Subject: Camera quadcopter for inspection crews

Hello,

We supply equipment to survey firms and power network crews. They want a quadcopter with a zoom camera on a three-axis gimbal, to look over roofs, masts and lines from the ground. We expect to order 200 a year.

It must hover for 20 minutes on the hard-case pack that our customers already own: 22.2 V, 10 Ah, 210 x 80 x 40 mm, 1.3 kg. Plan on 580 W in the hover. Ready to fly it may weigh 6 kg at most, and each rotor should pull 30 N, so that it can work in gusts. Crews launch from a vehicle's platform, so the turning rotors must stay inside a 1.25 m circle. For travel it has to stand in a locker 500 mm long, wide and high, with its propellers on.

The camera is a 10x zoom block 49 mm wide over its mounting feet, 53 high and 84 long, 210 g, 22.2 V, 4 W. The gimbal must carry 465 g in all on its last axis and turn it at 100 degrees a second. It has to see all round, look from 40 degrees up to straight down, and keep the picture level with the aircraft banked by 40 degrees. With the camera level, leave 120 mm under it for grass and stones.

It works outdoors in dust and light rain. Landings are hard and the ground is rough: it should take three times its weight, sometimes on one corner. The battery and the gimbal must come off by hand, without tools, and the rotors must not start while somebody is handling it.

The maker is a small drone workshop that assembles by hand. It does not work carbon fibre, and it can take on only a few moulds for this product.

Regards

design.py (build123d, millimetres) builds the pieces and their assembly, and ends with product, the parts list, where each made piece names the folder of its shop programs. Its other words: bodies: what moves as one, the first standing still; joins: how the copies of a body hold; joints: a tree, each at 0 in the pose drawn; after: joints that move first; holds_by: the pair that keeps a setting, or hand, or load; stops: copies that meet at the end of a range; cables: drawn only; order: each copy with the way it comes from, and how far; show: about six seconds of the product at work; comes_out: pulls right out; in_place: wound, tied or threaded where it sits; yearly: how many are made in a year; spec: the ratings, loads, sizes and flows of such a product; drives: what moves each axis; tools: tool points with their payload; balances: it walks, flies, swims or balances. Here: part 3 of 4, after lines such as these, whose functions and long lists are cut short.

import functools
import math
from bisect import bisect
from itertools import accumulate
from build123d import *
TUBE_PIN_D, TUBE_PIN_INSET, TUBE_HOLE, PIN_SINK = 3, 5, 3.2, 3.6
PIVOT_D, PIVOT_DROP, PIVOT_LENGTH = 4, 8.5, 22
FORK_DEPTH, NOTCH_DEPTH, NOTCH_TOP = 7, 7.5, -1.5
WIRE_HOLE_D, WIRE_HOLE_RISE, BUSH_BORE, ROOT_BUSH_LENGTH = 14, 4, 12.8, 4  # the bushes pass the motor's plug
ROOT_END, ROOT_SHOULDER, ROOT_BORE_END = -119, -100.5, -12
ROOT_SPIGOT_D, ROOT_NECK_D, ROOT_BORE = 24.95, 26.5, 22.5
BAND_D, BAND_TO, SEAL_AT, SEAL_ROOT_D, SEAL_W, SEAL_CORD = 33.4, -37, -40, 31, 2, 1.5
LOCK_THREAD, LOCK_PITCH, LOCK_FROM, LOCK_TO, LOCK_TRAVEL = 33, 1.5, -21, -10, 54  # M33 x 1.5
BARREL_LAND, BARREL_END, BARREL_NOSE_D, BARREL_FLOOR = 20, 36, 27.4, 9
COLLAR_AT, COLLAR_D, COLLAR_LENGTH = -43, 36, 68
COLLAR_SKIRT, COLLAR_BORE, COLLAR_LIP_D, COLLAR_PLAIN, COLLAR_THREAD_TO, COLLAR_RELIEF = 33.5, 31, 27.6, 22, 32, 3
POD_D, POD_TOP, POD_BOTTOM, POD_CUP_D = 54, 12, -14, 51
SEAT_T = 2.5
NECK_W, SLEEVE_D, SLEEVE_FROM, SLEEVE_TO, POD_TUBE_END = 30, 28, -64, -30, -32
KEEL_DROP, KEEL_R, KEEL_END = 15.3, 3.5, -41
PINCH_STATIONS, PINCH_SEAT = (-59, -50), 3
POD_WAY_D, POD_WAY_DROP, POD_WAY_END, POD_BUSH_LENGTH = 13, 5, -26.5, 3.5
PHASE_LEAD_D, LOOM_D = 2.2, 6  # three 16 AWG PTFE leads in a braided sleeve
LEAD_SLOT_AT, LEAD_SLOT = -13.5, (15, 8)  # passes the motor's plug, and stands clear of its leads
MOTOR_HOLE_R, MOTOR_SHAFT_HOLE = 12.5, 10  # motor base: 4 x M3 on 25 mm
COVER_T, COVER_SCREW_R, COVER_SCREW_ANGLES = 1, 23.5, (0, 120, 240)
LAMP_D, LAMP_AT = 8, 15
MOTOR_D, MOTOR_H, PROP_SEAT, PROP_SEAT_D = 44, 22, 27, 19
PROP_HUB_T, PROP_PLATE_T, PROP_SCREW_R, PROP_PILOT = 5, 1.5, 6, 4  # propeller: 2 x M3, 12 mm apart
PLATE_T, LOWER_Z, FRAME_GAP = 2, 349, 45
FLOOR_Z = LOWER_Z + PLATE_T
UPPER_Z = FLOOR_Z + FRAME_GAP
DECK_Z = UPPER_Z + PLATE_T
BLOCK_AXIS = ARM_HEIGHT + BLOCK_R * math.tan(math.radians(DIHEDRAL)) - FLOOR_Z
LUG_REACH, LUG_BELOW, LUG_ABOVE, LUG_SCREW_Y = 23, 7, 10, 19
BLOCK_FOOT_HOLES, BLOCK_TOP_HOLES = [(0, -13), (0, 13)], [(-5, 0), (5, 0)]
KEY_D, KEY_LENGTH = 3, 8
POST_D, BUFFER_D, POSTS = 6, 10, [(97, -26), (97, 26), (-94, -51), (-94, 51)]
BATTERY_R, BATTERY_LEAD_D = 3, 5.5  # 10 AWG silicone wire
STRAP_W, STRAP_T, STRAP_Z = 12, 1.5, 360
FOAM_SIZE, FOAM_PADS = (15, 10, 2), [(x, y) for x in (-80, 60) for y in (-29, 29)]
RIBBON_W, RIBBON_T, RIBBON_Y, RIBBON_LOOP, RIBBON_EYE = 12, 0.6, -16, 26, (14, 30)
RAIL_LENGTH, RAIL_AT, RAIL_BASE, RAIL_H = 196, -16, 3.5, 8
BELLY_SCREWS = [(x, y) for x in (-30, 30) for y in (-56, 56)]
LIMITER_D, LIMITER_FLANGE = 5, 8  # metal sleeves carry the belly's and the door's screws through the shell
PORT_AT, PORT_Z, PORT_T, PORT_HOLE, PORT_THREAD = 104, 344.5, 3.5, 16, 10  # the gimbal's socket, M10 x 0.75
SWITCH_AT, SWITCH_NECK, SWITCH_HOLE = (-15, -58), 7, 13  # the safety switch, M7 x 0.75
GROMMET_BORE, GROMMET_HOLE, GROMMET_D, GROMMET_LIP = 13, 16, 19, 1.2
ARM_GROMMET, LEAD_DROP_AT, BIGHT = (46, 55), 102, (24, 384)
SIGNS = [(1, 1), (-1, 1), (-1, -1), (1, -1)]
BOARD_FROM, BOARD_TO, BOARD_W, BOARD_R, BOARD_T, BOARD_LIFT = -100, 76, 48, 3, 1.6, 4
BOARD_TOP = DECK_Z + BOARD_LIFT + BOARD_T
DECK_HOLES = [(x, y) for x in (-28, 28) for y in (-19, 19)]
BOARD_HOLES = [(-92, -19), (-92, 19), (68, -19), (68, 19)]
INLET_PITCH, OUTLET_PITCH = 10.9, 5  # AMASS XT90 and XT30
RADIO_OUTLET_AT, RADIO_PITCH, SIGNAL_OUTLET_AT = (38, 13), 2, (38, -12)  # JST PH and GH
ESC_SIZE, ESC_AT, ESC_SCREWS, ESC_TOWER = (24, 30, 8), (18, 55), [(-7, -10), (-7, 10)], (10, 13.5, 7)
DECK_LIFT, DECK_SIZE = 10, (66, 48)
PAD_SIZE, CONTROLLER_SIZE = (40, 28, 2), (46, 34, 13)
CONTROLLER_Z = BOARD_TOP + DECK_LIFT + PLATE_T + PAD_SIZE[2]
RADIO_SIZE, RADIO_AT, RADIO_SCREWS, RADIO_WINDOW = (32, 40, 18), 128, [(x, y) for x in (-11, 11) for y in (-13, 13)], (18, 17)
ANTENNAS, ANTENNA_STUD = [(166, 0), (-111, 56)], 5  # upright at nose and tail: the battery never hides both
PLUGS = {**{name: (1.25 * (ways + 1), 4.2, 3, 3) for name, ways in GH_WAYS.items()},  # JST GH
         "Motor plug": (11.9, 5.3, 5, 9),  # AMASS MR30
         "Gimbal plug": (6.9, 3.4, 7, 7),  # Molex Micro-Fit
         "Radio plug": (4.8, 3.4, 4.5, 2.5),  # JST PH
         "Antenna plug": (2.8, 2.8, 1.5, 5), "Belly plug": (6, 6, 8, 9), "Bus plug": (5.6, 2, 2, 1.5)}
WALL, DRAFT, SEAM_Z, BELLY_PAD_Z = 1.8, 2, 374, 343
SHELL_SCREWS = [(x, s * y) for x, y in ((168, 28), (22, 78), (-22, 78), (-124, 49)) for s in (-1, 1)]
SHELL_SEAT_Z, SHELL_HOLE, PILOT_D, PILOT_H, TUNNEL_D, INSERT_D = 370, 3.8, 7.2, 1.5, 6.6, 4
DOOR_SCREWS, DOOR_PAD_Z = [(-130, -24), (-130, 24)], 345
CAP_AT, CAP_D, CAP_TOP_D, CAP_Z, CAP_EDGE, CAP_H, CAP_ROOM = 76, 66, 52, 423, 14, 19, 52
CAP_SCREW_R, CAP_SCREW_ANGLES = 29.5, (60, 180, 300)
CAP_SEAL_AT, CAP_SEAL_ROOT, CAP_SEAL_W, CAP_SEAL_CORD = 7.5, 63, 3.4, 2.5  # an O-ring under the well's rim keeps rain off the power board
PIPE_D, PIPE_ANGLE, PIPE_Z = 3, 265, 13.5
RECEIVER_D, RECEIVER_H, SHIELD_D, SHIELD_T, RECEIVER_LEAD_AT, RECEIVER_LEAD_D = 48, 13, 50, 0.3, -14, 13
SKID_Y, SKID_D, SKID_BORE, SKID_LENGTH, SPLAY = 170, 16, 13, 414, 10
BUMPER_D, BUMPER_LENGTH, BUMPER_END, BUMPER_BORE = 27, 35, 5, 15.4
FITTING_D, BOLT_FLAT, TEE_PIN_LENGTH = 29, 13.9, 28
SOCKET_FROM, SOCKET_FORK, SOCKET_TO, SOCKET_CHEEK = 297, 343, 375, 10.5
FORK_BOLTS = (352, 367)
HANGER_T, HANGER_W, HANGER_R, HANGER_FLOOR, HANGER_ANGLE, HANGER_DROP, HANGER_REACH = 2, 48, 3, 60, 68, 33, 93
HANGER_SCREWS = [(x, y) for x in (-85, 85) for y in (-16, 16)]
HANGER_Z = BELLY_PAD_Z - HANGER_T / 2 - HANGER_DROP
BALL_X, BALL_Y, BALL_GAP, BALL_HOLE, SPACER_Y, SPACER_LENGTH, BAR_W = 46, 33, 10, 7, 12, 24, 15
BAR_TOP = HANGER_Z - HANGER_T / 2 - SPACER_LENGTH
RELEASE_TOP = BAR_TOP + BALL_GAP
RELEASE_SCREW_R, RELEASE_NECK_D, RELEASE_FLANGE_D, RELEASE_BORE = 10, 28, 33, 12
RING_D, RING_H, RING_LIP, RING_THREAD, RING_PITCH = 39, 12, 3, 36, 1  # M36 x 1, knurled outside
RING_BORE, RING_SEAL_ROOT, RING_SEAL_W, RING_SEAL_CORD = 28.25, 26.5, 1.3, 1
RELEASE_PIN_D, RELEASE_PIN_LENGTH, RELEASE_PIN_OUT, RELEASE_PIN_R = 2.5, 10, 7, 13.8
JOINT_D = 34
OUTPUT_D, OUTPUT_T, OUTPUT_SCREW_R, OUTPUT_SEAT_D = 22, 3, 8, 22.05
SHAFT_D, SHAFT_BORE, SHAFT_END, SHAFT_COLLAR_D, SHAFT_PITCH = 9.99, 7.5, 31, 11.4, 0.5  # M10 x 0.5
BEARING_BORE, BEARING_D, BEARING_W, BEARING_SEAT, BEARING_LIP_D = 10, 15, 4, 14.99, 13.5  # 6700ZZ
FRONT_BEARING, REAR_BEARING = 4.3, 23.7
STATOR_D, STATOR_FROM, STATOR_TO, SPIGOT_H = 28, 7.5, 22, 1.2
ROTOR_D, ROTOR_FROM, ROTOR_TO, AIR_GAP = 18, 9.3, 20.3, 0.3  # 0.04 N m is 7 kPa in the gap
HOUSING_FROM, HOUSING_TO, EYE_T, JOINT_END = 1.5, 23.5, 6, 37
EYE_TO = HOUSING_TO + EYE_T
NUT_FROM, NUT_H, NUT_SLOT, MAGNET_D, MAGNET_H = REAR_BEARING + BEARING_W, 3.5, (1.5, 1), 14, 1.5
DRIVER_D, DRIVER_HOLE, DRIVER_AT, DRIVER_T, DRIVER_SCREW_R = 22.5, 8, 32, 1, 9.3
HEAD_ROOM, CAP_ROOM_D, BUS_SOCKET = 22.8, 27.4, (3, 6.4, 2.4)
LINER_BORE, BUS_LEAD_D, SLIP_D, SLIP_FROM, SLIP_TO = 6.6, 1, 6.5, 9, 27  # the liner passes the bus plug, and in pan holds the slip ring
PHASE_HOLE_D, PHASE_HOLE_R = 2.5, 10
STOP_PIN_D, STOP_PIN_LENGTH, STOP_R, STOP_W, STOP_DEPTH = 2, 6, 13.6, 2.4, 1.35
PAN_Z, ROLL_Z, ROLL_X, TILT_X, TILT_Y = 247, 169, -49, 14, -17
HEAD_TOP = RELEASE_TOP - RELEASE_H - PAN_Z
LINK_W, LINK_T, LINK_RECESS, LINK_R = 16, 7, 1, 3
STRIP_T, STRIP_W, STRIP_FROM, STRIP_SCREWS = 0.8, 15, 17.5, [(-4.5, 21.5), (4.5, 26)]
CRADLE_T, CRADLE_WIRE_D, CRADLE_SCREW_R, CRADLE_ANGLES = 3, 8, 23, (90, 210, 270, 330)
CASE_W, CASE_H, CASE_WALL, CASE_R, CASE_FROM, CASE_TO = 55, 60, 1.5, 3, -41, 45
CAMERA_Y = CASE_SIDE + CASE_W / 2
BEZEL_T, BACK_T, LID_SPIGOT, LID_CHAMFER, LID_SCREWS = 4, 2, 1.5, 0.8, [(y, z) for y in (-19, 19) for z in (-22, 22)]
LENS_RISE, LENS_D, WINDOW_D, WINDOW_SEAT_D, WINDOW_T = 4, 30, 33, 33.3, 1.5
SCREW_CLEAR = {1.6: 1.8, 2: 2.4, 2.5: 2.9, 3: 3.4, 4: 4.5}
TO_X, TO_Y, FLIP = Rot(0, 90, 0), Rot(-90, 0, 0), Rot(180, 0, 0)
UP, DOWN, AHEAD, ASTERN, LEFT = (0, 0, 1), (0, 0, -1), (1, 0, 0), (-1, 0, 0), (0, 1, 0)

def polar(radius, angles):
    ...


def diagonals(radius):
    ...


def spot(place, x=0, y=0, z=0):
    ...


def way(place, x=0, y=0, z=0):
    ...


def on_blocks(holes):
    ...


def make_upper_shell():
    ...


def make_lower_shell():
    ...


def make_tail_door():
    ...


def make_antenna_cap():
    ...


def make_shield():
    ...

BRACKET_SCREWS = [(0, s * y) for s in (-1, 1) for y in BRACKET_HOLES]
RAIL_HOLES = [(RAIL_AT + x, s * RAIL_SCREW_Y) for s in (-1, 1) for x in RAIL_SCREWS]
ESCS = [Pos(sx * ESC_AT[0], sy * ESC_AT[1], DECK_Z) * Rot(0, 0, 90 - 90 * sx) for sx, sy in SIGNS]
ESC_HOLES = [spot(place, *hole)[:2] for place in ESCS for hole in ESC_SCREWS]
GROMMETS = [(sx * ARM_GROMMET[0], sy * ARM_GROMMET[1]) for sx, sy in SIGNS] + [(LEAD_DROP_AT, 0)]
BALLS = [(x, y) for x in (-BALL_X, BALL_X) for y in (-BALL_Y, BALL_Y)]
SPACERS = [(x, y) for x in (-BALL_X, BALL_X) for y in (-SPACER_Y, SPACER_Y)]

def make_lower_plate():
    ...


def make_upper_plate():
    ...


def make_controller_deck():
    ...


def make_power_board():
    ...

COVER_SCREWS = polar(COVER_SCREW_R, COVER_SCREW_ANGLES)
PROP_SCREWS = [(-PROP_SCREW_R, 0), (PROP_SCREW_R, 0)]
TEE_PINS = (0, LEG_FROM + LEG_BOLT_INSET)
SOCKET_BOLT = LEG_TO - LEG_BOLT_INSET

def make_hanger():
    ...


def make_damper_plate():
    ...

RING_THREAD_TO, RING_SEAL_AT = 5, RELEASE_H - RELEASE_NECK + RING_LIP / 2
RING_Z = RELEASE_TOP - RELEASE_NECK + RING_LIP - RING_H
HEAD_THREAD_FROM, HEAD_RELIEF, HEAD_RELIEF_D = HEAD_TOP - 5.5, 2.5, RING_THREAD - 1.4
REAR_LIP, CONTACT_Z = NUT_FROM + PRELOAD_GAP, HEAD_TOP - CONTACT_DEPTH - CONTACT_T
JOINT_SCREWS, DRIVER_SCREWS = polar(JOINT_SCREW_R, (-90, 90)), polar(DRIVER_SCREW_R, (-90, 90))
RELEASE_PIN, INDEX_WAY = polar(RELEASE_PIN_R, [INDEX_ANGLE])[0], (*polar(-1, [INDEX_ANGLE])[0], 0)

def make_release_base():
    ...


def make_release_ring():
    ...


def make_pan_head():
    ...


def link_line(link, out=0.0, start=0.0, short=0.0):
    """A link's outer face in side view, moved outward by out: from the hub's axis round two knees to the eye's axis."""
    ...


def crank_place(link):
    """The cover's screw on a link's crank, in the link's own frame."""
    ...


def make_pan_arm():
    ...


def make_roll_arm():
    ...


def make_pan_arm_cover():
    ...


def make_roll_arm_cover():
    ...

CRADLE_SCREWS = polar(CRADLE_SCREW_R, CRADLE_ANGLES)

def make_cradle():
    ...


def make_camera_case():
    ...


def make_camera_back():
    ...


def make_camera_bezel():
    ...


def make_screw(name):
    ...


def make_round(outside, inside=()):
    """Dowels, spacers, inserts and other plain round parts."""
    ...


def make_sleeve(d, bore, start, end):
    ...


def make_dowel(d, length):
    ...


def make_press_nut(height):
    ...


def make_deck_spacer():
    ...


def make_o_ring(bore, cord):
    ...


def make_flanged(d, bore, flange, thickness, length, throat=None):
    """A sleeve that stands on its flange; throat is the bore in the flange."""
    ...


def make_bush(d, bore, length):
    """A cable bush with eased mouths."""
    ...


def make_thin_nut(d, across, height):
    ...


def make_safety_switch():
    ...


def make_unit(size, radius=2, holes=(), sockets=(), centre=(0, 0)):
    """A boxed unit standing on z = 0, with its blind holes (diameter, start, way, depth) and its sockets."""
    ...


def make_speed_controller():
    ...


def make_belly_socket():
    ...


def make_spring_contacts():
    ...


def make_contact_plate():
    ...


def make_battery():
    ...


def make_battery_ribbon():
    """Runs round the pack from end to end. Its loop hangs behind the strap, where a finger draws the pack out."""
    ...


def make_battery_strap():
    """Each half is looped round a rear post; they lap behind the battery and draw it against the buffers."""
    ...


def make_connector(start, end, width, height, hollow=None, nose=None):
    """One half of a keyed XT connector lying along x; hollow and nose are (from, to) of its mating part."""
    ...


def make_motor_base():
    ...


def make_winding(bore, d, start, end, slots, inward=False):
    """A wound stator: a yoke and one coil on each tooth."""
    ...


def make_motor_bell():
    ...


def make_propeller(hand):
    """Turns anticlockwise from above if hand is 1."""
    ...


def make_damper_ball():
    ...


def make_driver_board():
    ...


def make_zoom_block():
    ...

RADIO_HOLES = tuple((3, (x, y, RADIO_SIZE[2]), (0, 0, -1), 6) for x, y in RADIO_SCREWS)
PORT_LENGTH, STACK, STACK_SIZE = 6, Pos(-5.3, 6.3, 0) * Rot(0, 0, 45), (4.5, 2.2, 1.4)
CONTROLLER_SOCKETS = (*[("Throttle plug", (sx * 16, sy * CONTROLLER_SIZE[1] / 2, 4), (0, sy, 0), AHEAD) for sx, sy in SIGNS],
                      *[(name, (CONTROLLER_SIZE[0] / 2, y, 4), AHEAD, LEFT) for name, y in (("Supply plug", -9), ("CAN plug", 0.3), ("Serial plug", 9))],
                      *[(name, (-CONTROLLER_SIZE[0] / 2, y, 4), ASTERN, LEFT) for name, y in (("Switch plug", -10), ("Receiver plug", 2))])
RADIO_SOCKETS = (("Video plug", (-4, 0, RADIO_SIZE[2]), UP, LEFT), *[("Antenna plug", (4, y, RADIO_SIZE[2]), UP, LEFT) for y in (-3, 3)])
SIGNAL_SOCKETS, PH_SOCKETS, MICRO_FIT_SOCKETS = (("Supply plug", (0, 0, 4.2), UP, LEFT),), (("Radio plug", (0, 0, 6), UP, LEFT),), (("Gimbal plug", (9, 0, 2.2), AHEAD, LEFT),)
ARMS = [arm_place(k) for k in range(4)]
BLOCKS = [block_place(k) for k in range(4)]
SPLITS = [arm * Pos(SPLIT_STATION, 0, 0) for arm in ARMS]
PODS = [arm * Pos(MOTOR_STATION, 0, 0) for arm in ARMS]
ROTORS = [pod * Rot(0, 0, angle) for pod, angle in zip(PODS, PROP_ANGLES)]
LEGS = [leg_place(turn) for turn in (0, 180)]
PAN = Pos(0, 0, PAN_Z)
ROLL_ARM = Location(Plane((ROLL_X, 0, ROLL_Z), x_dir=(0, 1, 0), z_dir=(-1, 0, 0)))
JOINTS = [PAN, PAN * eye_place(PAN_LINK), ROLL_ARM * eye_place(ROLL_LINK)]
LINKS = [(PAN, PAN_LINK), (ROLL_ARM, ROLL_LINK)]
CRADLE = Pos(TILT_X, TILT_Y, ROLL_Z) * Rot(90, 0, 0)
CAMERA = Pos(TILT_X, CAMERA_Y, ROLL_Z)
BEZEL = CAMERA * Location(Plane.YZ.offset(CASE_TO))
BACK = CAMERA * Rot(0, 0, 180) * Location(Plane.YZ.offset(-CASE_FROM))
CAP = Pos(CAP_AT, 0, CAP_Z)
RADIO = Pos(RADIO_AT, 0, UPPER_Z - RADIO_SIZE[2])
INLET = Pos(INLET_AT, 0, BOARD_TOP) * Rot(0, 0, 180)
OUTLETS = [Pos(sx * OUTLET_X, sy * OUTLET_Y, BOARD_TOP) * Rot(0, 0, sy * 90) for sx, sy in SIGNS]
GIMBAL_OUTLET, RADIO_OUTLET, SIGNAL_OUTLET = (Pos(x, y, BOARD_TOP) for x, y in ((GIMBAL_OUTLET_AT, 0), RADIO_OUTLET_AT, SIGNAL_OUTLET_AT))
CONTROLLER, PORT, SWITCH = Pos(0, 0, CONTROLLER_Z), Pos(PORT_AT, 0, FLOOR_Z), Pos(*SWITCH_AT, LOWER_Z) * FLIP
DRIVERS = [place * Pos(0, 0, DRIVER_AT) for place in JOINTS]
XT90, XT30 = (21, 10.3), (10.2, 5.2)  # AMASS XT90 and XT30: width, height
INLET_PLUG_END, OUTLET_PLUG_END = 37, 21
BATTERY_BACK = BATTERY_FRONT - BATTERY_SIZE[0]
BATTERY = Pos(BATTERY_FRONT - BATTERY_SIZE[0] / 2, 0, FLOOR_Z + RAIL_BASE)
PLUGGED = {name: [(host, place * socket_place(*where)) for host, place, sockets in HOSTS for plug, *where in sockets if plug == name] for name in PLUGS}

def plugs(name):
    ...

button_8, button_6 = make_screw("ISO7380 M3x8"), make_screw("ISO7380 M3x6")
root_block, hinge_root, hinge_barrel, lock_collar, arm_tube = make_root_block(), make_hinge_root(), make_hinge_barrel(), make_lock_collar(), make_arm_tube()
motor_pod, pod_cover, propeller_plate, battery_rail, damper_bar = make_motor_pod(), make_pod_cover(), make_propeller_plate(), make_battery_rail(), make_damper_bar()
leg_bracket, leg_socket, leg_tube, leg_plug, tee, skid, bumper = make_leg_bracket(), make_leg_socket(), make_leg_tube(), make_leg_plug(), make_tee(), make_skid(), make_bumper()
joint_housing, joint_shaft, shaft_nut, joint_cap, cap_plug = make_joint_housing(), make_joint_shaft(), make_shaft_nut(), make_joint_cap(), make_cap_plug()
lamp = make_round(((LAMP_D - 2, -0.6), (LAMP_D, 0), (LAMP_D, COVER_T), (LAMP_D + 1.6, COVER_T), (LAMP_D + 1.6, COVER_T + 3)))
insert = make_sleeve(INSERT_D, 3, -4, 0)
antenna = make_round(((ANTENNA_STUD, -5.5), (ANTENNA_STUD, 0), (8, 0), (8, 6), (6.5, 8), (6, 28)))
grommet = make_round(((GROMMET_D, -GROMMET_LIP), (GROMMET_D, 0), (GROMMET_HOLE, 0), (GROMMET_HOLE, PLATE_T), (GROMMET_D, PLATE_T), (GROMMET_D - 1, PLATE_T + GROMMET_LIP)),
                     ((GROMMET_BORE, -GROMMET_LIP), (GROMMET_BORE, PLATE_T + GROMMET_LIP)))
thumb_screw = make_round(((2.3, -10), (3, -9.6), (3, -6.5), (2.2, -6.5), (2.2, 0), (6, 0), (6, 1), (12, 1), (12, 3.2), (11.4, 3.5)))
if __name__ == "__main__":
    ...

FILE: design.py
    motor_rotor = make_round(((SHAFT_COLLAR_D, FRONT_BEARING + BEARING_W), (SHAFT_COLLAR_D, ROTOR_FROM), (ROTOR_D, ROTOR_FROM), (ROTOR_D, ROTOR_TO), (SHAFT_COLLAR_D, ROTOR_TO), (SHAFT_COLLAR_D, REAR_BEARING)),
                             ((BEARING_BORE + 0.02, FRONT_BEARING + BEARING_W), (BEARING_BORE + 0.02, REAR_BEARING)))
    outer_ring = make_round(((BEARING_D - 0.4, 0), (BEARING_D, 0.2), (BEARING_D, BEARING_W - 0.2), (BEARING_D - 0.4, BEARING_W)),
                            ((13.6, 0), (13.6, 0.2), (11.6, 0.2), (11.6, BEARING_W - 0.2), (13.6, BEARING_W - 0.2), (13.6, BEARING_W)))
    inner_ring = make_round(((11.5, 0), (11.5, BEARING_W)), ((BEARING_BORE + 0.4, 0), (BEARING_BORE, 0.2), (BEARING_BORE, BEARING_W - 0.2), (BEARING_BORE + 0.4, BEARING_W)))
    slip_case = make_round(((SLIP_D, SLIP_FROM), (SLIP_D, SLIP_TO - 0.2)), ((0, SLIP_FROM), (0, SLIP_FROM + 2), (3.05, SLIP_FROM + 2), (3.05, SLIP_TO - 0.2)))
    slip_spindle = make_round(((3, SLIP_FROM + 2.2), (3, SLIP_TO), (SLIP_D - 0.3, SLIP_TO), (SLIP_D - 0.3, DRIVER_AT), (DRIVER_HOLE - 0.1, DRIVER_AT), (DRIVER_HOLE - 0.1, DRIVER_AT + DRIVER_T)),
                              ((0, SLIP_FROM + 2.2), (0, SLIP_TO + 1), (SLIP_D - 1, SLIP_TO + 1), (SLIP_D - 1, DRIVER_AT + DRIVER_T)))
    assembly = Compound(children=[
        Pos(0, 0, LOWER_Z) * make_lower_plate(),  # Lower plate-1
        Pos(0, 0, UPPER_Z) * make_upper_plate(),  # Upper plate-1
        *[Pos(x, y, FLOOR_Z) * make_press_nut(1.5) for x, y in BELLY_SCREWS + HANGER_SCREWS],  # Press nut
        *[Pos(x, y, UPPER_Z) * FLIP * make_press_nut(1.5) for x, y in ESC_HOLES],  # Deck nut
        *[Pos(x, y, UPPER_Z) * grommet for x, y in GROMMETS],  # Grommet
        PORT * make_belly_socket(),  # Belly socket-1
        Pos(PORT_AT, 0, LOWER_Z) * FLIP * make_thin_nut(PORT_THREAD, 13, 2.5),  # Socket nut-1
        SWITCH * make_safety_switch(),  # Safety switch-1
        SWITCH * make_thin_nut(SWITCH_NECK, 10, 1.8),  # Switch nut-1
        *[place * root_block for place in BLOCKS],  # Root block
        *[place * Pos(0, LUG_SCREW_Y, BLOCK_AXIS + LUG_ABOVE) * make_screw("ISO4762 M3x16") for place in BLOCKS],  # Block screw
        *[place * Pos(0, 0, -PLATE_T) * make_dowel(KEY_D, KEY_LENGTH) for place in BLOCKS],  # Root key
        *[Pos(x, y, FLOOR_Z) * make_sleeve(POST_D, 3, 0, FRAME_GAP) for x, y in POSTS],  # Frame post
        *[Pos(x, y, FLOOR_Z) * make_sleeve(BUFFER_D, POST_D, 0, FRAME_GAP) for x, y in POSTS[:2]],  # Battery buffer
        *[Pos(x, y, LOWER_Z) * FLIP * button_8 for x, y in on_blocks(BLOCK_FOOT_HOLES) + BRACKET_SCREWS + POSTS],  # Lower screw
        *[Pos(x, y, DECK_Z) * button_8 for x, y in on_blocks(BLOCK_TOP_HOLES) + BRACKET_SCREWS + POSTS],  # Upper screw
        *[Pos(RAIL_AT, 0, FLOOR_Z) * Rot(0, 0, turn) * battery_rail for turn in (180, 0)],  # Battery rail
        *[Pos(x, y, LOWER_Z) * FLIP * make_screw("TAPPING 2.2x9.5") for x, y in RAIL_HOLES],  # Rail screw
        BATTERY * make_battery(),  # Battery-1
        BATTERY * Pos(0, RIBBON_Y, 0) * make_battery_ribbon(),  # Battery ribbon-1
        Pos(0, 0, STRAP_Z) * make_battery_strap(),  # Battery strap-1
        *[Pos(x, y, UPPER_Z - FOAM_SIZE[2]) * make_unit(FOAM_SIZE, 1) for x, y in FOAM_PADS],  # Battery foam
        *[Pos(x, y, DECK_Z) * make_press_nut(BOARD_LIFT) for x, y in BOARD_HOLES + DECK_HOLES],  # Board standoff
        Pos(0, 0, DECK_Z + BOARD_LIFT) * make_power_board(),  # Power board-1
        *[Pos(x, y, BOARD_TOP) * button_6 for x, y in BOARD_HOLES],  # Board screw
        INLET * make_connector(-3, 25, *XT90, hollow=(15, 25)),  # Battery socket-1
        INLET * make_connector(25, INLET_PLUG_END, *XT90, nose=(15, 25)),  # Battery plug-1
        *[place * make_connector(-2, 8, *XT30, nose=(8, 14)) for place in OUTLETS],  # Power socket
        *[place * make_connector(8, OUTLET_PLUG_END, *XT30, hollow=(8, 14)) for place in OUTLETS],  # Power plug
        SIGNAL_OUTLET * make_unit((5, 10.8, 4.2), 0.4, sockets=SIGNAL_SOCKETS),  # Signal connector-1
        RADIO_OUTLET * make_unit((4.5, 5.9, 6), 0.3, sockets=PH_SOCKETS),  # Radio socket-1
        GIMBAL_OUTLET * make_unit((10, 9.7, 4.4), 0.4, sockets=MICRO_FIT_SOCKETS, centre=(4, 0)),  # Gimbal socket-1
        *[place * make_speed_controller() for place in ESCS],  # Speed controller
        *[Pos(x, y, DECK_Z + ESC_SIZE[2]) * make_screw("ISO7380 M3x12") for x, y in ESC_HOLES],  # Controller screw
        *[Pos(x, y, BOARD_TOP) * make_deck_spacer() for x, y in DECK_HOLES],  # Deck spacer
        Pos(0, 0, BOARD_TOP + DECK_LIFT) * make_controller_deck(),  # Controller deck-1
        *[Pos(x, y, BOARD_TOP + DECK_LIFT + PLATE_T) * button_8 for x, y in DECK_HOLES],  # Deck screw
        Pos(0, 0, CONTROLLER_Z - PAD_SIZE[2]) * make_unit(PAD_SIZE),  # Controller pad-1
        CONTROLLER * make_unit(CONTROLLER_SIZE, 3, sockets=CONTROLLER_SOCKETS),  # Flight controller-1
        RADIO * make_unit(RADIO_SIZE, 2, RADIO_HOLES, RADIO_SOCKETS),  # Radio-1
        *[Pos(RADIO_AT + x, y, DECK_Z) * button_6 for x, y in RADIO_SCREWS],  # Radio screw
        *[Pos(x, y, UPPER_Z) * FLIP * antenna for x, y in ANTENNAS],  # Antenna
        *[Pos(x, y, DECK_Z) * make_thin_nut(ANTENNA_STUD, 8, 2.5) for x, y in ANTENNAS],  # Antenna nut
        *plugs("Motor plug"),  # Motor plug
        *plugs("Lamp plug"),  # Lamp plug
        *plugs("Throttle plug"),  # Throttle plug
        *plugs("Supply plug"),  # Supply plug
        *plugs("Switch plug"),  # Switch plug
        *plugs("Receiver plug"),  # Receiver plug
        *plugs("Serial plug"),  # Serial plug
        *plugs("Radio plug"),  # Radio plug
        *plugs("Antenna plug"),  # Antenna plug
        *plugs("Gimbal plug"),  # Gimbal plug
        *plugs("CAN plug"),  # CAN plug
        *plugs("Video plug"),  # Video plug
        *plugs("Belly plug"),  # Belly plug
        *plugs("Bus plug"),  # Bus plug
        Location() * make_lower_shell(),  # Lower shell-1
        Location() * make_upper_shell(),  # Upper shell-1
        Location() * make_tail_door(),  # Tail door-1
        *[Pos(x, y, BELLY_PAD_Z) * make_flanged(LIMITER_D, SCREW_CLEAR[3], LIMITER_FLANGE, 1, LOWER_Z - BELLY_PAD_Z) for x, y in BELLY_SCREWS + HANGER_SCREWS],  # Belly sleeve
        *[Pos(x, y, BELLY_PAD_Z) * make_flanged(LIMITER_D, SCREW_CLEAR[3], LIMITER_FLANGE, DOOR_PAD_Z - BELLY_PAD_Z, LOWER_Z - BELLY_PAD_Z, 3) for x, y in DOOR_SCREWS],  # Door ferrule
        *[Pos(x, y, BELLY_PAD_Z) * FLIP * make_screw("ISO7380 M3x10") for x, y in BELLY_SCREWS],  # Belly screw
        *[Pos(x, y, SEAM_Z - PILOT_H) * FLIP * insert for x, y in SHELL_SCREWS],  # Shell insert
        *[Pos(x, y, SHELL_SEAT_Z) * FLIP * make_screw("ISO4762 M3x8") for x, y in SHELL_SCREWS],  # Shell screw
        *[Pos(x, y, LOWER_Z) * FLIP * insert for x, y in DOOR_SCREWS],  # Door insert
        *[Pos(x, y, BELLY_PAD_Z) * FLIP * thumb_screw for x, y in DOOR_SCREWS],  # Door screw
        CAP * make_antenna_cap(),  # Antenna cap-1
        CAP * Pos(0, 0, CAP_SEAL_AT) * make_o_ring(CAP_SEAL_ROOT, CAP_SEAL_CORD),  # Cap seal-1
        CAP * make_shield(),  # Shield-1
        CAP * make_round(((RECEIVER_D, SHIELD_T), (RECEIVER_D, RECEIVER_H + 2), (RECEIVER_D - 6, RECEIVER_H + 3))),  # Satellite receiver-1

        CAP * Pos(0, 0, PIPE_Z) * Rot(0, 0, PIPE_ANGLE) * TO_X * make_round(((PIPE_D, CAP_ROOM / 2), (PIPE_D, CAP_D / 2 - 0.6), (PIPE_D - 1, CAP_D / 2))),  # Light pipe-1
        *[CAP * Pos(x, y, -WALL) * FLIP * make_screw("TAPPING 2.2x6.5") for x, y in polar(CAP_SCREW_R, CAP_SCREW_ANGLES)],  # Cap screw
        *[place * hinge_root for place in SPLITS],  # Hinge root
        *[place * Pos(SEAL_AT, 0, 0) * TO_X * make_o_ring(SEAL_ROOT_D, SEAL_CORD) for place in SPLITS],  # Collar seal
        *[place * Pos(0, -PIVOT_LENGTH / 2, -PIVOT_DROP) * TO_Y * make_dowel(PIVOT_D, PIVOT_LENGTH) for place in SPLITS],  # Pivot pin
        *[place * hinge_barrel for place in SPLITS],  # Hinge barrel
        *[place * Pos(x, 0, WIRE_HOLE_RISE) * TO_X * make_bush(WIRE_HOLE_D - 0.05, BUSH_BORE, BARREL_FLOOR) for place in SPLITS for x in (-FORK_DEPTH - BARREL_FLOOR, 0)],  # Hinge bush
        *[place * Pos(ROOT_END, 0, 0) * TO_X * make_bush(ROOT_BORE - 0.05, GROMMET_BORE, ROOT_BUSH_LENGTH) for place in SPLITS],  # Root bush
        *[place * Pos(COLLAR_AT, 0, 0) * lock_collar for place in SPLITS],  # Lock collar
        *[place * Pos(BARREL_FLOOR, 0, 0) * arm_tube for place in SPLITS],  # Arm tube
        *[place * Pos(BARREL_FLOOR + TUBE_PIN_INSET, -15, 0) * TO_Y * make_dowel(TUBE_PIN_D, 30) for place in SPLITS],  # Barrel pin
        *[place * motor_pod for place in PODS],  # Motor pod
        *[place * Pos(POD_TUBE_END, 0, -POD_WAY_DROP) * TO_X * make_sleeve(POD_WAY_D + 0.2, LOOM_D, 0, POD_BUSH_LENGTH) for place in PODS],  # Pod bush
        *[place * Pos(POD_TUBE_END - TUBE_PIN_INSET, -SLEEVE_D / 2, 0) * TO_Y * make_dowel(TUBE_PIN_D, SLEEVE_D) for place in PODS],  # Pod pin
        *[place * Pos(x, PINCH_SEAT, -KEEL_DROP) * TO_Y * make_screw("ISO4762 M2.5x8") for place in PODS for x in PINCH_STATIONS],  # Pinch screw
        *[place * Pos(0, 0, POD_BOTTOM - COVER_T) * pod_cover for place in PODS],  # Pod cover
        *[place * Pos(x, y, POD_BOTTOM - COVER_T) * FLIP * make_screw("ISO7045 M2x6") for place in PODS for x, y in COVER_SCREWS],  # Cover screw
        *[PODS[k] * Pos(LAMP_AT, 0, POD_BOTTOM - COVER_T) * lamp for k in (0, 3)],  # Red lamp
        *[PODS[k] * Pos(LAMP_AT, 0, POD_BOTTOM - COVER_T) * lamp for k in (1, 2)],  # Green lamp
        *[place * make_motor_base() for place in PODS],  # Motor base
        *[place * make_winding(12, 40, 6, 16, 18) for place in PODS],  # Motor winding
        *[place * Pos(0, 0, z) * make_sleeve(9, 4, 0, 4) for place in PODS for z in (1, 14)],  # Motor bearing
        *[place * make_motor_bell() for place in ROTORS],  # Motor bell
        *[place * Pos(x, y, -SEAT_T) * FLIP * button_6 for place in PODS for x, y in diagonals(MOTOR_HOLE_R)],  # Motor screw
        *[ROTORS[k] * Pos(0, 0, PROP_SEAT) * make_propeller(-1) for k in (0, 2)],  # Propeller CW
        *[ROTORS[k] * Pos(0, 0, PROP_SEAT) * make_propeller(1) for k in (1, 3)],  # Propeller CCW
        *[place * Pos(0, 0, PROP_SEAT + PROP_HUB_T) * propeller_plate for place in ROTORS],  # Propeller plate
        *[place * Pos(x, y, PROP_SEAT + PROP_HUB_T + PROP_PLATE_T) * make_screw("ISO7380 M3x10") for place in ROTORS for x, y in PROP_SCREWS],  # Propeller screw
        *[Rot(0, 0, turn) * leg_bracket for turn in (0, 180)],  # Leg bracket
        *[place * leg_socket for place in LEGS],  # Leg socket
        *[place * Pos(SOCKET_CHEEK, 0, t) * TO_X * make_screw("ISO7380 M4x20") for place in LEGS for t in FORK_BOLTS],  # Fork bolt
        *[place * leg_tube for place in LEGS],  # Leg tube
        *[place * Pos(0, 0, SOCKET_BOLT) * leg_plug for place in LEGS],  # Leg plug
        *[place * Pos(s * BOLT_FLAT, 0, SOCKET_BOLT) * Rot(0, s * 90, 0) * button_8 for place in LEGS for s in (-1, 1)],  # Socket screw
        *[place * tee for place in LEGS],  # Tee
        *[place * Pos(0, -TEE_PIN_LENGTH / 2, t) * TO_Y * make_dowel(TUBE_PIN_D, TEE_PIN_LENGTH) for place in LEGS for t in TEE_PINS],  # Tee pin
        *[place * skid for place in LEGS],  # Skid
        *[place * Rot(0, s * 90, 0) * Pos(0, 0, SKID_LENGTH / 2 + BUMPER_END - BUMPER_LENGTH) * bumper for place in LEGS for s in (-1, 1)],  # Bumper
        Pos(0, 0, HANGER_Z) * make_hanger(),  # Hanger-1
        *[Pos(x, y, BELLY_PAD_Z - HANGER_T) * FLIP * make_screw("ISO7380 M3x12") for x, y in HANGER_SCREWS],  # Hanger screw
        *[Pos(x, y, BAR_TOP) * make_sleeve(5.5, 3, 0, SPACER_LENGTH) for x, y in SPACERS],  # Damper spacer
        *[Pos(x, y, HANGER_Z + HANGER_T / 2) * button_8 for x, y in SPACERS],  # Spacer screw
        *[Pos(x, y, BAR_TOP - PLATE_T) * FLIP * button_8 for x, y in SPACERS],  # Bar screw
        *[Pos(x, 0, BAR_TOP - PLATE_T) * damper_bar for x in (-BALL_X, BALL_X)],  # Damper bar
        *[Pos(x, y, BAR_TOP) * make_damper_ball() for x, y in BALLS],  # Damper ball
        Pos(0, 0, RELEASE_TOP) * make_damper_plate(),  # Damper plate-1
        PAN * Pos(0, 0, HEAD_TOP) * make_release_base(),  # Release base-1
        *[Pos(x, y, RELEASE_TOP + PLATE_T) * button_8 for x, y in diagonals(RELEASE_SCREW_R)],  # Release screw
        Pos(0, 0, RING_Z) * make_release_ring(),  # Release ring-1
        PAN * Pos(0, 0, HEAD_TOP + RING_SEAL_AT) * make_o_ring(RING_SEAL_ROOT, RING_SEAL_CORD),  # Ring seal-1
        PAN * Pos(0, 0, HEAD_TOP) * make_spring_contacts(),  # Spring contacts-1
        PAN * Pos(0, 0, CONTACT_Z) * make_contact_plate(),  # Contact plate-1
        PAN * make_pan_head(),  # Pan head-1
        PAN * Pos(*RELEASE_PIN, HEAD_TOP - RELEASE_PIN_OUT) * make_dowel(RELEASE_PIN_D, RELEASE_PIN_LENGTH),  # Release pin-1
        PAN * slip_case,  # Slip ring case-1
        PAN * slip_spindle,  # Slip ring spindle-1
        *[place * joint_housing for place in JOINTS],  # Joint housing
        *[place * make_winding(ROTOR_D + 2 * AIR_GAP, STATOR_D - 0.04, STATOR_FROM, STATOR_TO, 12, True) for place in JOINTS],  # Joint stator
        *[place * motor_rotor for place in JOINTS],  # Joint rotor
        *[place * joint_shaft for place in JOINTS],  # Joint shaft
        *[place * make_sleeve(SHAFT_BORE - 0.1, LINER_BORE, 1.5, SHAFT_END) for place in JOINTS],  # Shaft liner
        *[place * Pos(-PHASE_HOLE_R, 0, 0) * make_sleeve(PHASE_HOLE_D - 0.05, 1.8, HOUSING_TO - SPIGOT_H, EYE_TO) for place in JOINTS],  # Phase sleeve
        *[place * Pos(0, 0, z) * outer_ring for place in JOINTS for z in (FRONT_BEARING, REAR_BEARING)],  # Bearing outer ring
        *[place * Pos(0, 0, z) * inner_ring for place in JOINTS for z in (FRONT_BEARING, REAR_BEARING)],  # Bearing inner ring
        *[place * make_sleeve(BEARING_D - 0.2, BEARING_D - 1.8, NUT_FROM, REAR_LIP) for place in JOINTS],  # Wave washer
        *[place * Pos(0, STOP_R, 0) * make_dowel(STOP_PIN_D, STOP_PIN_LENGTH) for place in JOINTS[1:]],  # Stop pin
        *[place * Pos(0, 0, NUT_FROM) * shaft_nut for place in JOINTS],  # Shaft nut
        *[place * Pos(0, 0, NUT_FROM + NUT_H) * make_sleeve(MAGNET_D, SHAFT_COLLAR_D + 0.05, -MAGNET_H, 0) for place in JOINTS],  # Encoder magnet
        *[place * make_driver_board() for place in DRIVERS],  # Joint driver
        *[place * Pos(x, y, DRIVER_T) * make_screw("ISO7045 M2x8") for place in DRIVERS for x, y in DRIVER_SCREWS],  # Driver screw
        *[place * joint_cap for place in JOINTS[1:]],  # Joint cap
        *[place * Pos(0, 0, JOINT_END) * cap_plug for place in JOINTS[1:]],  # Cap plug
        *[place * Pos(x, y, JOINT_END) * make_screw("ISO4762 M1.6x16") for place in JOINTS for x, y in JOINT_SCREWS],  # Joint screw
        PAN * make_pan_arm(),  # Pan arm-1
        PAN * make_pan_arm_cover(),  # Pan arm cover-1
        ROLL_ARM * make_roll_arm(),  # Roll arm-1
        ROLL_ARM * make_roll_arm_cover(),  # Roll arm cover-1
        *[place * Pos(x, y, LINK_RECESS - LINK_T) * FLIP * make_screw("ISO10642 M2x8") for place, _ in LINKS for x, y in diagonals(OUTPUT_SCREW_R)],  # Hub screw
        *[place * Pos(-link[0] - STRIP_T, y, z - link[1]) * Rot(0, -90, 0) * make_screw("ISO7045 M2x6") for place, link in LINKS for y, z in STRIP_SCREWS],  # Strip screw
        *[place * crank_place(link) * Pos(0, 0, STRIP_T) * make_screw("ISO7045 M2x6") for place, link in LINKS],  # Crank screw
        CRADLE * make_cradle(),  # Cradle-1
        CRADLE * make_sleeve(CRADLE_WIRE_D - 0.05, LINER_BORE, LINK_RECESS - CRADLE_T - CASE_WALL, 0),  # Camera bush-1
        *[CRADLE * Pos(x, y, LINK_RECESS - CRADLE_T) * FLIP * make_screw("ISO10642 M2x4") for x, y in diagonals(OUTPUT_SCREW_R)],  # Cradle screw
        *[CRADLE * Pos(x, y, LINK_RECESS) * make_screw("ISO7380 M2.5x10") for x, y in CRADLE_SCREWS],  # Camera screw
        CAMERA * make_camera_case(),  # Camera case-1
        CAMERA * make_zoom_block(),  # Zoom block-1
        BEZEL * make_camera_bezel(),  # Camera bezel-1
        BEZEL * Pos(0, LENS_RISE, 0) * make_round(((WINDOW_D, 0), (WINDOW_D, WINDOW_T))),  # Lens window-1
        BACK * make_camera_back(),  # Camera back-1
        *[BEZEL * Pos(x, y, BEZEL_T) * make_screw("ISO10642 M2x10") for x, y in LID_SCREWS],  # Bezel screw
        *[BACK * Pos(x, y, BACK_T) * make_screw("ISO10642 M2x8") for x, y in LID_SCREWS],  # Back screw
    ])


# ---- The product

BLACK, CARBON, SHELL_PAINT, STEEL = "#1b1b1d anodised", "#2b2a2b plastic", "#26272c paint", "blackened steel"
ALUMINIUM, SHEET, LAMINATE = "aluminium 6061-T6", "aluminium 5052-H32", "phenolic laminate"
ROTOR_MOTOR = "brushless outrunner motor 4010, 340 rpm/V, 22.2 V 490 W"
JOINT_MOTOR = "frameless torque motor 28 x 14.5 over the windings, 22.2 V, 0.04 N m at 4 W"
JOINT_BEARING = "ball bearing 6700ZZ 10x15x4"
SLIP_RING = "capsule slip ring 6.5 x 18, 12 ways of 1 A"
JOINT_NAMES = ("pan", "roll", "tilt")
LAMPS = ("Red lamp-1", "Green lamp-1", "Green lamp-2", "Red lamp-2")
PROPELLERS = ("Propeller CW-1", "Propeller CCW-1", "Propeller CW-2", "Propeller CCW-2")
LINK_NAMES = ("Pan arm", "Roll arm")
OUT_PLUGS = (0, 1, 3)  # the bus plug that leaves each driver; in roll and tilt the next one feeds it
LOCK_OPEN = 360 * LOCK_TRAVEL / LOCK_PITCH


def one(name, k=0):
    return f"{name}-{k + 1}"


def some(name, count, k=0):
    """The k-th set of so many copies."""
    return [one(name, k * count + i) for i in range(count)]


def thread(male, d, pitch, start, end):
    return {"male": male, "d": d, "pitch": pitch, "from": start, "to": end}


def tapped(holes):
    pitch = {2: 0.4, 2.5: 0.45, 3: 0.5}
    return [thread(False, d, pitch[d], start, tuple(Vector(start) + Vector(along) * depth)) for d, start, along, depth in holes]


def made(material, finish, *names, **more):
    return {name: {"folder": name.lower().replace(" ", "_"), "material": material, "finish": finish, **more} for name in names}


def standard(size, *names, finish=STEEL):
    return {name: {"bought": size, "finish": finish} for name in names}


def bought(what, finish, grams, material, threads=None):
    return {"bought": what, "finish": finish, "grams": grams, "material": material, **({"threads": threads} if threads else {})}


def put(copies, side=UP, travel=30, **more):
    return {"put": [copies] if isinstance(copies, str) else copies, "from": side, "travel": travel, **more}


def plug_in(name, *copies):
    """The steps that push these copies of a plug home, or all of them."""
    return [put(one(name, k), way(PLUGGED[name][k][1], z=1), PLUGS[name][2] + 1) for k in copies or range(len(PLUGGED[name]))]


def group(name, *steps):
    return {"group": name, "steps": list(steps)}


def cable(d, points, finish="black rubber"):
    """A lead through corners (body, point), each rounded to three diameters or more."""
    corners = [Vector(p) for _, p in points]
    legs = [(b - a).normalized() for a, b in zip(corners, corners[1:])]
    through = [(points[0][0], corners[0], legs[0])]
    for (on, _), corner, before, after in zip(points[1:], corners[1:], legs, legs[1:]):
        turn = math.radians(before.get_angle(after))
        reach = 3 * d * math.tan(turn / 2) if turn > 1.2 else d * max(4 * math.tan(turn / 2), 0.5)
        if turn > 1.2:
            middle = corner + (after - before).normalized() * 3 * d * (1 / math.cos(turn / 2) - 1)
            through += [(on, corner - before * reach, before), (on, middle, (before + after).normalized())]
        elif turn > 0.02:
            through.append((on, corner - before * reach, before))
        through.append((on, corner + after * reach, after))
    through.append((points[-1][0], corners[-1], legs[-1]))
    through = [a for a, b in zip(through, through[1:]) if (a[1] - b[1]).length > 0.3] + through[-1:]
    return {"d": d, "finish": finish, "through": [[on, [round(v, 2) for v in at], [round(v, 3) for v in along]] for on, at, along in through]}


def on(name, *points, place=Location()):
    return [(name, spot(place, *p)) for p in points]


def tail(name, k=0, x=0, y=0):
    """Where the leads leave a plug."""
    return spot(PLUGGED[name][k][1], x, y, PLUGS[name][3])


def beside(points, aside):
    """The way of one lead in a bundle: aside is its offset at the start, and is carried round each corner."""
    corners, aside, moved = [Vector(p) for _, p in points], Vector(aside), []
    legs = [(b - a).normalized() for a, b in zip(corners, corners[1:])]
    for (name, _), corner, before, after in zip(points, corners, legs[:1] + legs, legs + legs[-1:]):
        mitre = aside - before * (aside.dot(before + after) / before.dot(before + after))
        moved.append((name, tuple(corner + mitre)))
        aside = mitre - after * mitre.dot(after)
    return moved


def arm_cables(k):
    """The motor's leads and the lamp's run in a stiff braided sleeve, which the pod's bush grips and the hinge's bushes guide.
    The fold draws 20 mm from a bight of 35 beside the battery, and the sleeve pushes it back as the arm is raised."""
    (sx, sy), arm, over_pin = SIGNS[k], f"arm {k + 1}", (TUBE_PIN_D + LOOM_D) / 2 + 0.3
    (x, y), (bight_x, bight_z), plug = GROMMETS[k], BIGHT, tail("Motor plug", k)
    in_arm = (on(arm, (POD_TUBE_END - 16, 0, -POD_WAY_DROP), place=PODS[k]) + on(arm, (40, 0, over_pin), (BARREL_FLOOR, 0, over_pin), place=SPLITS[k])
              + on("frame", (-FORK_DEPTH - BARREL_FLOOR - 4, 0, over_pin), (ROOT_END + 16, 0, 0), place=SPLITS[k]))
    mouth = spot(SPLITS[k], ROOT_END - 9)
    in_body = on("frame", mouth, (sx * bight_x, sy * (ARM_GROMMET[1] - 4), mouth[2]), (sx * bight_x, y, bight_z), (x, y, bight_z), (x, y, plug[2]), plug)
    run = on(arm, (LEAD_SLOT_AT + 0.4, 0, 6.3), (LEAD_SLOT_AT + 0.4, 0, POD_BOTTOM + 3), (POD_WAY_END, 0, -POD_WAY_DROP), place=PODS[k]) + in_arm + in_body
    phases = [cable(PHASE_LEAD_D, beside(run, way(PODS[k], u, v))) for u, v in polar(PHASE_LEAD_D / math.sqrt(3), (60, 180, 300))]
    sleeve = on(arm, (POD_TUBE_END + POD_BUSH_LENGTH, 0, -POD_WAY_DROP), place=PODS[k]) + in_arm + on("frame", (ROOT_END - 3, 0, 0), place=SPLITS[k])
    lamp, socket = POD_BOTTOM + 1.5, tail("Lamp plug", k)
    light = (on(arm, (LAMP_AT - LAMP_D / 2 - 0.8, 0, lamp), (LEAD_SLOT_AT, 0, lamp), place=PODS[k]) + beside(run, way(PODS[k], PHASE_LEAD_D - 0.1))[2:-3]
             + on("frame", (x - sx * 3.5, y, bight_z + 3), (x - sx * 3.5, y, socket[2]), socket))

    def supply(s, finish):
        start, reach = spot(OUTLETS[k], OUTLET_PLUG_END, s * OUTLET_PITCH / 2, XT30[1] / 2), 48.5 - s * sx * sy * 1.6
        return cable(3, on("frame", start, (start[0], sy * reach, start[2]), (sx * (ESC_AT[0] + ESC_SIZE[0] / 2), sy * reach, DECK_Z + ESC_SIZE[2] / 2)), finish)

    start = tail("Throttle plug", k)
    throttle = on("frame", start, (start[0], sy * 42, start[2]), (start[0], sy * 42, DECK_Z + ESC_SIZE[2]))
    return [*phases, cable(LOOM_D, sleeve, "black fabric"), cable(1, light), supply(1, "red rubber"), supply(-1, "black rubber"), cable(1.5, throttle)]


def joint_cables(k):
    """The motor's phases, soldered through its driver, and the bus that goes on through the hollow shaft to the next driver or the camera:
    two supply leads of 24 AWG and the twisted pairs of CAN and video. Pan's ends on each side of its slip ring; roll's and tilt's lie loose in the liner."""
    fixed, moving, place = ("frame", *JOINT_NAMES)[k], JOINT_NAMES[k], JOINTS[k]
    phases = on(fixed, (-PHASE_HOLE_R, 0, STATOR_TO), (-PHASE_HOLE_R, 0, DRIVER_AT), place=place)
    level, depth, riser = DRIVER_AT + DRIVER_T + BUS_SOCKET[2] / 2, 2.3, CAP_ROOM_D / 2 - 1.2
    down = [(fixed, tail("Bus plug", OUT_PLUGS[k]))] + on(fixed, (0, 0, level), (0, 0, SLIP_TO + 1), place=place)
    if k < 2:
        frame, link = LINKS[k]
        onward = (on(moving, *[(x, 0, z) for x, z in link_line(link, -depth)[:3]], place=frame) + on(moving, (riser, 0, EYE_TO - depth), (riser, 0, level), place=JOINTS[k + 1])
                  + [(moving, tail("Bus plug", OUT_PLUGS[k + 1] + 1))])
    else:
        onward = on(moving, (TILT_X, CAMERA_Y - 23, ROLL_Z))
    square = diagonals(BUS_LEAD_D * 0.73)
    runs = [beside(down + onward * bool(k), way(place, 0, u, v)) for u, v in square]
    if not k:
        runs += [beside(on(moving, (0, 0, SLIP_FROM), place=place) + onward, (u, v, 0)) for u, v in square]
    return [cable(1.5, phases), *[cable(BUS_LEAD_D, run) for run in runs]]


# A bonding lead loops from the hanger past the rubber dampers to the pan motor's housing. Its pull-off tabs are left off
BONDING_LOOP = [(-33, HANGER_Z - HANGER_T / 2, DOWN), (-28, RELEASE_TOP, DOWN), (-34, PAN_Z + 26, DOWN), (-JOINT_D / 2, PAN_Z + 10, AHEAD)]


def body_cables():
    plug, radio_back, port_top = spot(INLET, INLET_PLUG_END, 0, XT90[1] / 2), RADIO_AT - RADIO_SIZE[0] / 2, FLOOR_Z + PORT_LENGTH
    cell, behind = plug[2] - 6 * BATTERY_LEAD_D - 0.2, BATTERY_BACK - 3 * BATTERY_LEAD_D - 1.5
    deck, under_well, low = DECK_Z + 2, CAP_Z - 7, HANGER_Z + 3
    supply, can, serial, power, radio, video = tail("Supply plug", 1), *map(tail, ("CAN plug", "Serial plug", "Gimbal plug", "Radio plug", "Video plug"))
    receiver, switch, elbow, hole = tail("Receiver plug"), tail("Switch plug"), Vector(tail("Belly plug")) + Vector(-3, 0, 3), CAP_AT + RECEIVER_LEAD_AT
    (nose_x, _), (tail_x, tail_y), stud, rear = *ANTENNAS, UPPER_Z + 5.5, GROMMETS[2]
    coax = [Vector(tail("Antenna plug", k)) + Vector(sense * 1.4, 0, -1) for k, sense in enumerate((1, -1))]

    def to_gimbal(y, loop):
        """From the elbow plug through the hanger's front window; the loop leaves the dampers free."""
        return [(elbow.X, y, elbow.Z), (HANGER_REACH - 6, y, elbow.Z), (HANGER_FLOOR - 6, y, low + loop), (30, y, low + 2), (0, y, low + loop), (0, y, RELEASE_TOP)]

    # The receiver's leads, supply and data, are 200 long and let the roof be lifted 160 before they are unplugged
    to_roof = on("frame", (hole, 0, CAP_Z + SHIELD_T), (hole, 0, under_well - 1), (40, 27, under_well + 1.5), (-60, 27, under_well + 1.5), (-60, receiver[1], under_well + 3),
                 (-40, *receiver[1:]), receiver)
    ways = [
        (1.5, [tail("Supply plug"), (SIGNAL_OUTLET_AT[0], supply[1], supply[2]), supply]),
        (1.5, [radio, (*radio[:2], under_well + 1), (LEAD_DROP_AT - 12, 4, under_well + 1), (LEAD_DROP_AT + 1, 4, under_well + 1), (LEAD_DROP_AT + 1, 4, 388), (radio_back, 4, 388)]),
        (1.5, [serial, (31, serial[1], serial[2]), (42, 7, under_well - 2), (LEAD_DROP_AT + 1, -4, under_well - 2), (LEAD_DROP_AT + 1, -4, 388), (radio_back, -4, 388)]),
        (3, [power, (LEAD_DROP_AT - 1, 0, power[2]), (LEAD_DROP_AT - 1, 0, 385), (PORT_AT - 2, 0, 370), (PORT_AT - 2, 0, port_top)]),
        (1.5, [can, (31, can[1], can[2]), (42, 0, under_well + 2), (LEAD_DROP_AT + 3, 1, under_well + 2), (LEAD_DROP_AT + 3, 1, port_top)]),
        (1.5, [video, (*video[:2], video[2] + 8), (LEAD_DROP_AT + 3, -1, video[2] + 8), (LEAD_DROP_AT + 3, -1, port_top)]),
        (1.5, [switch, (-36, *switch[1:]), (-38, -46, under_well), (rear[0] + 1, rear[1] + 4.2, under_well - 8), (rear[0] + 1, rear[1] + 4.2, UPPER_Z - 5),
               (SWITCH_AT[0], rear[1] + 6, UPPER_Z - 6), (*SWITCH_AT, LOWER_Z + 19.1)]),
        (1.2, [coax[0], (146, coax[0].Y, coax[0].Z), (156, 0, stud + 6), (nose_x, 0, stud + 6), (nose_x, 0, stud)]),
        (1.2, [coax[1], (coax[1].X - 2, coax[1].Y, coax[1].Z), (118, 6.5, deck + 1), (104, 15, deck), (78, 31, deck), (-88, 31, deck), (tail_x + 8, tail_y - 10, stud + 6), (tail_x, tail_y, stud + 6), (tail_x, tail_y, stud)]),
        (3, to_gimbal(0, 3)), (1.5, to_gimbal(2.3, 10)), (1.5, to_gimbal(-2.3, 6)),
    ]
    return [
        *[cable(BATTERY_LEAD_D, on("frame", (BATTERY_BACK, y, cell), (behind, y, cell), (behind, y, plug[2]), (plug[0], y, plug[2])), finish)
          for y, finish in ((INLET_PITCH / 2, "red rubber"), (-INLET_PITCH / 2, "black rubber"))],
        *[cable(d, on("frame", *map(tuple, points))) for d, points in ways],
        *[cable(1.5, beside(to_roof[::-1], (0, y, 0))) for y in (-0.8, 0.8)],
        {"d": 1.8, "finish": "black rubber", "through": [["frame", (x, 0, z), along] for x, z, along in BONDING_LOOP]},
    ]


def arm_copies(k):
    return ([one(name, k) for name in ("Hinge barrel", "Arm tube", "Barrel pin", "Motor pod", "Pod bush", "Pod pin", "Pod cover", "Motor base", "Motor winding")]
            + [LAMPS[k], one("Hinge bush", 2 * k + 1)] + some("Pinch screw", 2, k) + some("Cover screw", 3, k) + some("Motor bearing", 2, k) + some("Motor screw", 4, k))


def joint_copies(k):
    """What joint k turns: its shaft, and the link with the fixed half of the next joint, or the camera."""
    shaft = [one(name, k) for name in ("Joint shaft", "Shaft liner", "Joint rotor", "Shaft nut", "Encoder magnet")] + some("Bearing inner ring", 2, k) + ["Slip ring case-1"] * (k == 0)
    if k == 2:
        return (shaft + [one(name) for name in ("Cradle", "Camera bush", "Camera case", "Zoom block", "Camera bezel", "Lens window", "Camera back")]
                + some("Cradle screw", 4) + some("Camera screw", 4) + some("Bezel screw", 4) + some("Back screw", 4))
    return (shaft + [one(name, k) for name in ("Joint cap", "Cap plug", "Crank screw", "Stop pin")] + [one(LINK_NAMES[k]), one(LINK_NAMES[k] + " cover")]
            + some("Hub screw", 4, k) + some("Strip screw", 2, k) + [one("Bus plug", OUT_PLUGS[k + 1] + i) for i in (0, 1)]
            + [one(name, k + 1) for name in ("Joint housing", "Joint stator", "Phase sleeve", "Joint driver", "Wave washer")]
            + some("Bearing outer ring", 2, k + 1) + some("Joint screw", 2, k + 1) + some("Driver screw", 2, k + 1))


def joint_joins(k):
    eye = one(("Pan head", *LINK_NAMES)[k])
    return [[one("Joint stator", k), one("Joint housing", k), "glue"], [one("Joint rotor", k), one("Joint shaft", k), "glue"], [one("Encoder magnet", k), one("Shaft nut", k), "glue"],
            [one("Bearing outer ring", 2 * k), one("Joint housing", k), "press"], [one("Bearing outer ring", 2 * k + 1), eye, "glue"],
            [one("Shaft liner", k), one("Joint shaft", k), "glue"], [one("Phase sleeve", k), eye, "glue"]]


def root_steps(k):
    return [group(f"root {k + 1}", put(one("Root block", k)), put(one("Hinge root", k), way(ARMS[k], x=1)), put(one("Root key", k), DOWN), put(one("Block screw", k)),
                  put([one("Collar seal", k), one("Hinge bush", 2 * k)], way(ARMS[k], x=1), 50), put(one("Root bush", k), way(ARMS[k], x=-1), 10)),
            put(f"@root {k + 1}", UP, 20)]


def arm_steps(k):
    """The motor's leads are drawn with their plugs through pod, tube and hinge as the pod goes on, and plugged in on the upper deck."""
    out, back, side, up, down = way(ARMS[k], x=1), way(ARMS[k], x=-1), way(ARMS[k], y=1), way(ARMS[k], z=1), way(ARMS[k], z=-1)
    return [group(f"tube {k + 1}", put(one("Hinge barrel", k)), put(one("Hinge bush", 2 * k + 1), back), put(one("Arm tube", k), out, 60), put(one("Barrel pin", k), side, 35)),
            put(f"@tube {k + 1}", out), put(one("Pivot pin", k), side), put(one("Lock collar", k), out, 180),
            group(f"cover {k + 1}", put(one("Pod cover", k)), put(LAMPS[k], up)),
            group(f"pod {k + 1}", put(one("Motor pod", k)), put(one("Pod bush", k), back, 50),
                  put([one("Motor base", k), one("Motor winding", k), one("Motor bell", k), *some("Motor bearing", 2, k)], up),
                  put(some("Motor screw", 4, k), down), put(f"@cover {k + 1}", down), put(some("Cover screw", 3, k), down)),
            put(f"@pod {k + 1}", out, 45), put(one("Pod pin", k), side, 35), put(some("Pinch screw", 2, k), side), *plug_in("Lamp plug", k), *plug_in("Motor plug", k)]


def leg_steps(k):
    ahead, astern, out, up, down = (way(LEGS[k], *v) for v in (AHEAD, ASTERN, (0, 1, 0), UP, DOWN))
    return [group(f"foot {k + 1}", put(one("Tee", k)), put(one("Skid", k), ahead, 230), put(one("Leg tube", k), up, 40), put(some("Tee pin", 2, k), out, 40),
                  put(one("Leg plug", k), up), put(one("Bumper", 2 * k), astern, 40), put(one("Bumper", 2 * k + 1), ahead, 40)),
            put(f"@foot {k + 1}", down, 50), put(one("Socket screw", 2 * k), astern, 12), put(one("Socket screw", 2 * k + 1), ahead, 12)]


def joint_steps(k):
    """Joint k, built into the piece that closes it."""
    back, front = way(JOINTS[k], z=1), way(JOINTS[k], z=-1)
    rings = [[one("Bearing outer ring", 2 * k + i), one("Bearing inner ring", 2 * k + i)] for i in (0, 1)]
    name = JOINT_NAMES[k]
    motor = [put(one("Joint housing", k)), put(rings[0], back), put(one("Joint stator", k), back), put(one("Joint shaft", k), front, 35), put(one("Joint rotor", k), back)]
    steps = [put(one(("Pan head", *LINK_NAMES)[k])), put(one("Phase sleeve", k), back, 20), put(one("Wave washer", k), front, 10), put(rings[1], front, 10), put(f"@{name} motor", front, 14),
             put(one("Shaft liner", k), front, 35), put(one("Shaft nut", k), back, 15), put(one("Encoder magnet", k), back, 15), put(one("Joint driver", k), back, 15), put(some("Driver screw", 2, k), back, 15)]
    if k:
        motor.append(put(one("Stop pin", k - 1), front, 10))
    else:
        steps += [put(some("Joint screw", 2), back), put(["Slip ring case-1", "Slip ring spindle-1"], back, 35), *plug_in("Bus plug", 0), put("Contact plate-1", back)]
    return [group(f"{name} motor", *motor), group(f"{name} joint", *steps)]


def link_steps(k):
    """Link k is screwed to the joint before it. The bus is laid in its groove and plugged in, and then cap and cover close it."""
    (frame, link), back, name = LINKS[k], way(JOINTS[k + 1], z=1), JOINT_NAMES[k + 1]
    slant, below = way(frame * crank_place(link), z=1), way(frame, z=-1)
    return [put(f"@{name} joint", below, 10), put(some("Hub screw", 4, k), below, 15), *plug_in("Bus plug", OUT_PLUGS[k + 1], OUT_PLUGS[k + 1] + 1),
            put(one("Joint cap", k), back), put(some("Joint screw", 2, k + 1), back), put(one("Cap plug", k), back),
            put(one(LINK_NAMES[k] + " cover"), slant, 20), put(some("Strip screw", 2, k), back), put(one("Crank screw", k), slant)]

BOARD_SOCKETS = ["Battery socket-1", *some("Power socket", 4), "Gimbal socket-1", "Signal connector-1", "Radio socket-1"]

product = {
    "name": "Folding-arm camera quadcopter with three-axis gimbal",
    "yearly": 200,
    "pieces": {
        **made("PC-ABS", SHELL_PAINT, "Upper shell", "Lower shell"),
        **made("PA12", SHELL_PAINT, "Tail door", "Antenna cap"),
        **made(LAMINATE, CARBON, "Lower plate", "Upper plate", "Controller deck", "Damper plate", "Damper bar", "Arm tube", "Leg tube"),
        **made(ALUMINIUM, BLACK, "Root block", "Hinge barrel", "Motor pod", "Leg bracket", "Leg socket", "Tee", "Skid", "Release base", "Joint housing", "Joint cap", "Pan arm", "Roll arm",
               "Cradle", "Camera bezel", "Camera back"),
        **made(ALUMINIUM, BLACK, "Hinge root", threads=[thread(True, LOCK_THREAD, LOCK_PITCH, (LOCK_TO, 0, 0), (LOCK_FROM, 0, 0))]),
        **made(ALUMINIUM, BLACK, "Lock collar", threads=[thread(False, LOCK_THREAD, LOCK_PITCH, (COLLAR_PLAIN, 0, 0), (COLLAR_THREAD_TO, 0, 0))]),
        **made(ALUMINIUM, BLACK, "Pan head", threads=[thread(True, RING_THREAD, RING_PITCH, (0, 0, HEAD_TOP), (0, 0, HEAD_THREAD_FROM))]),
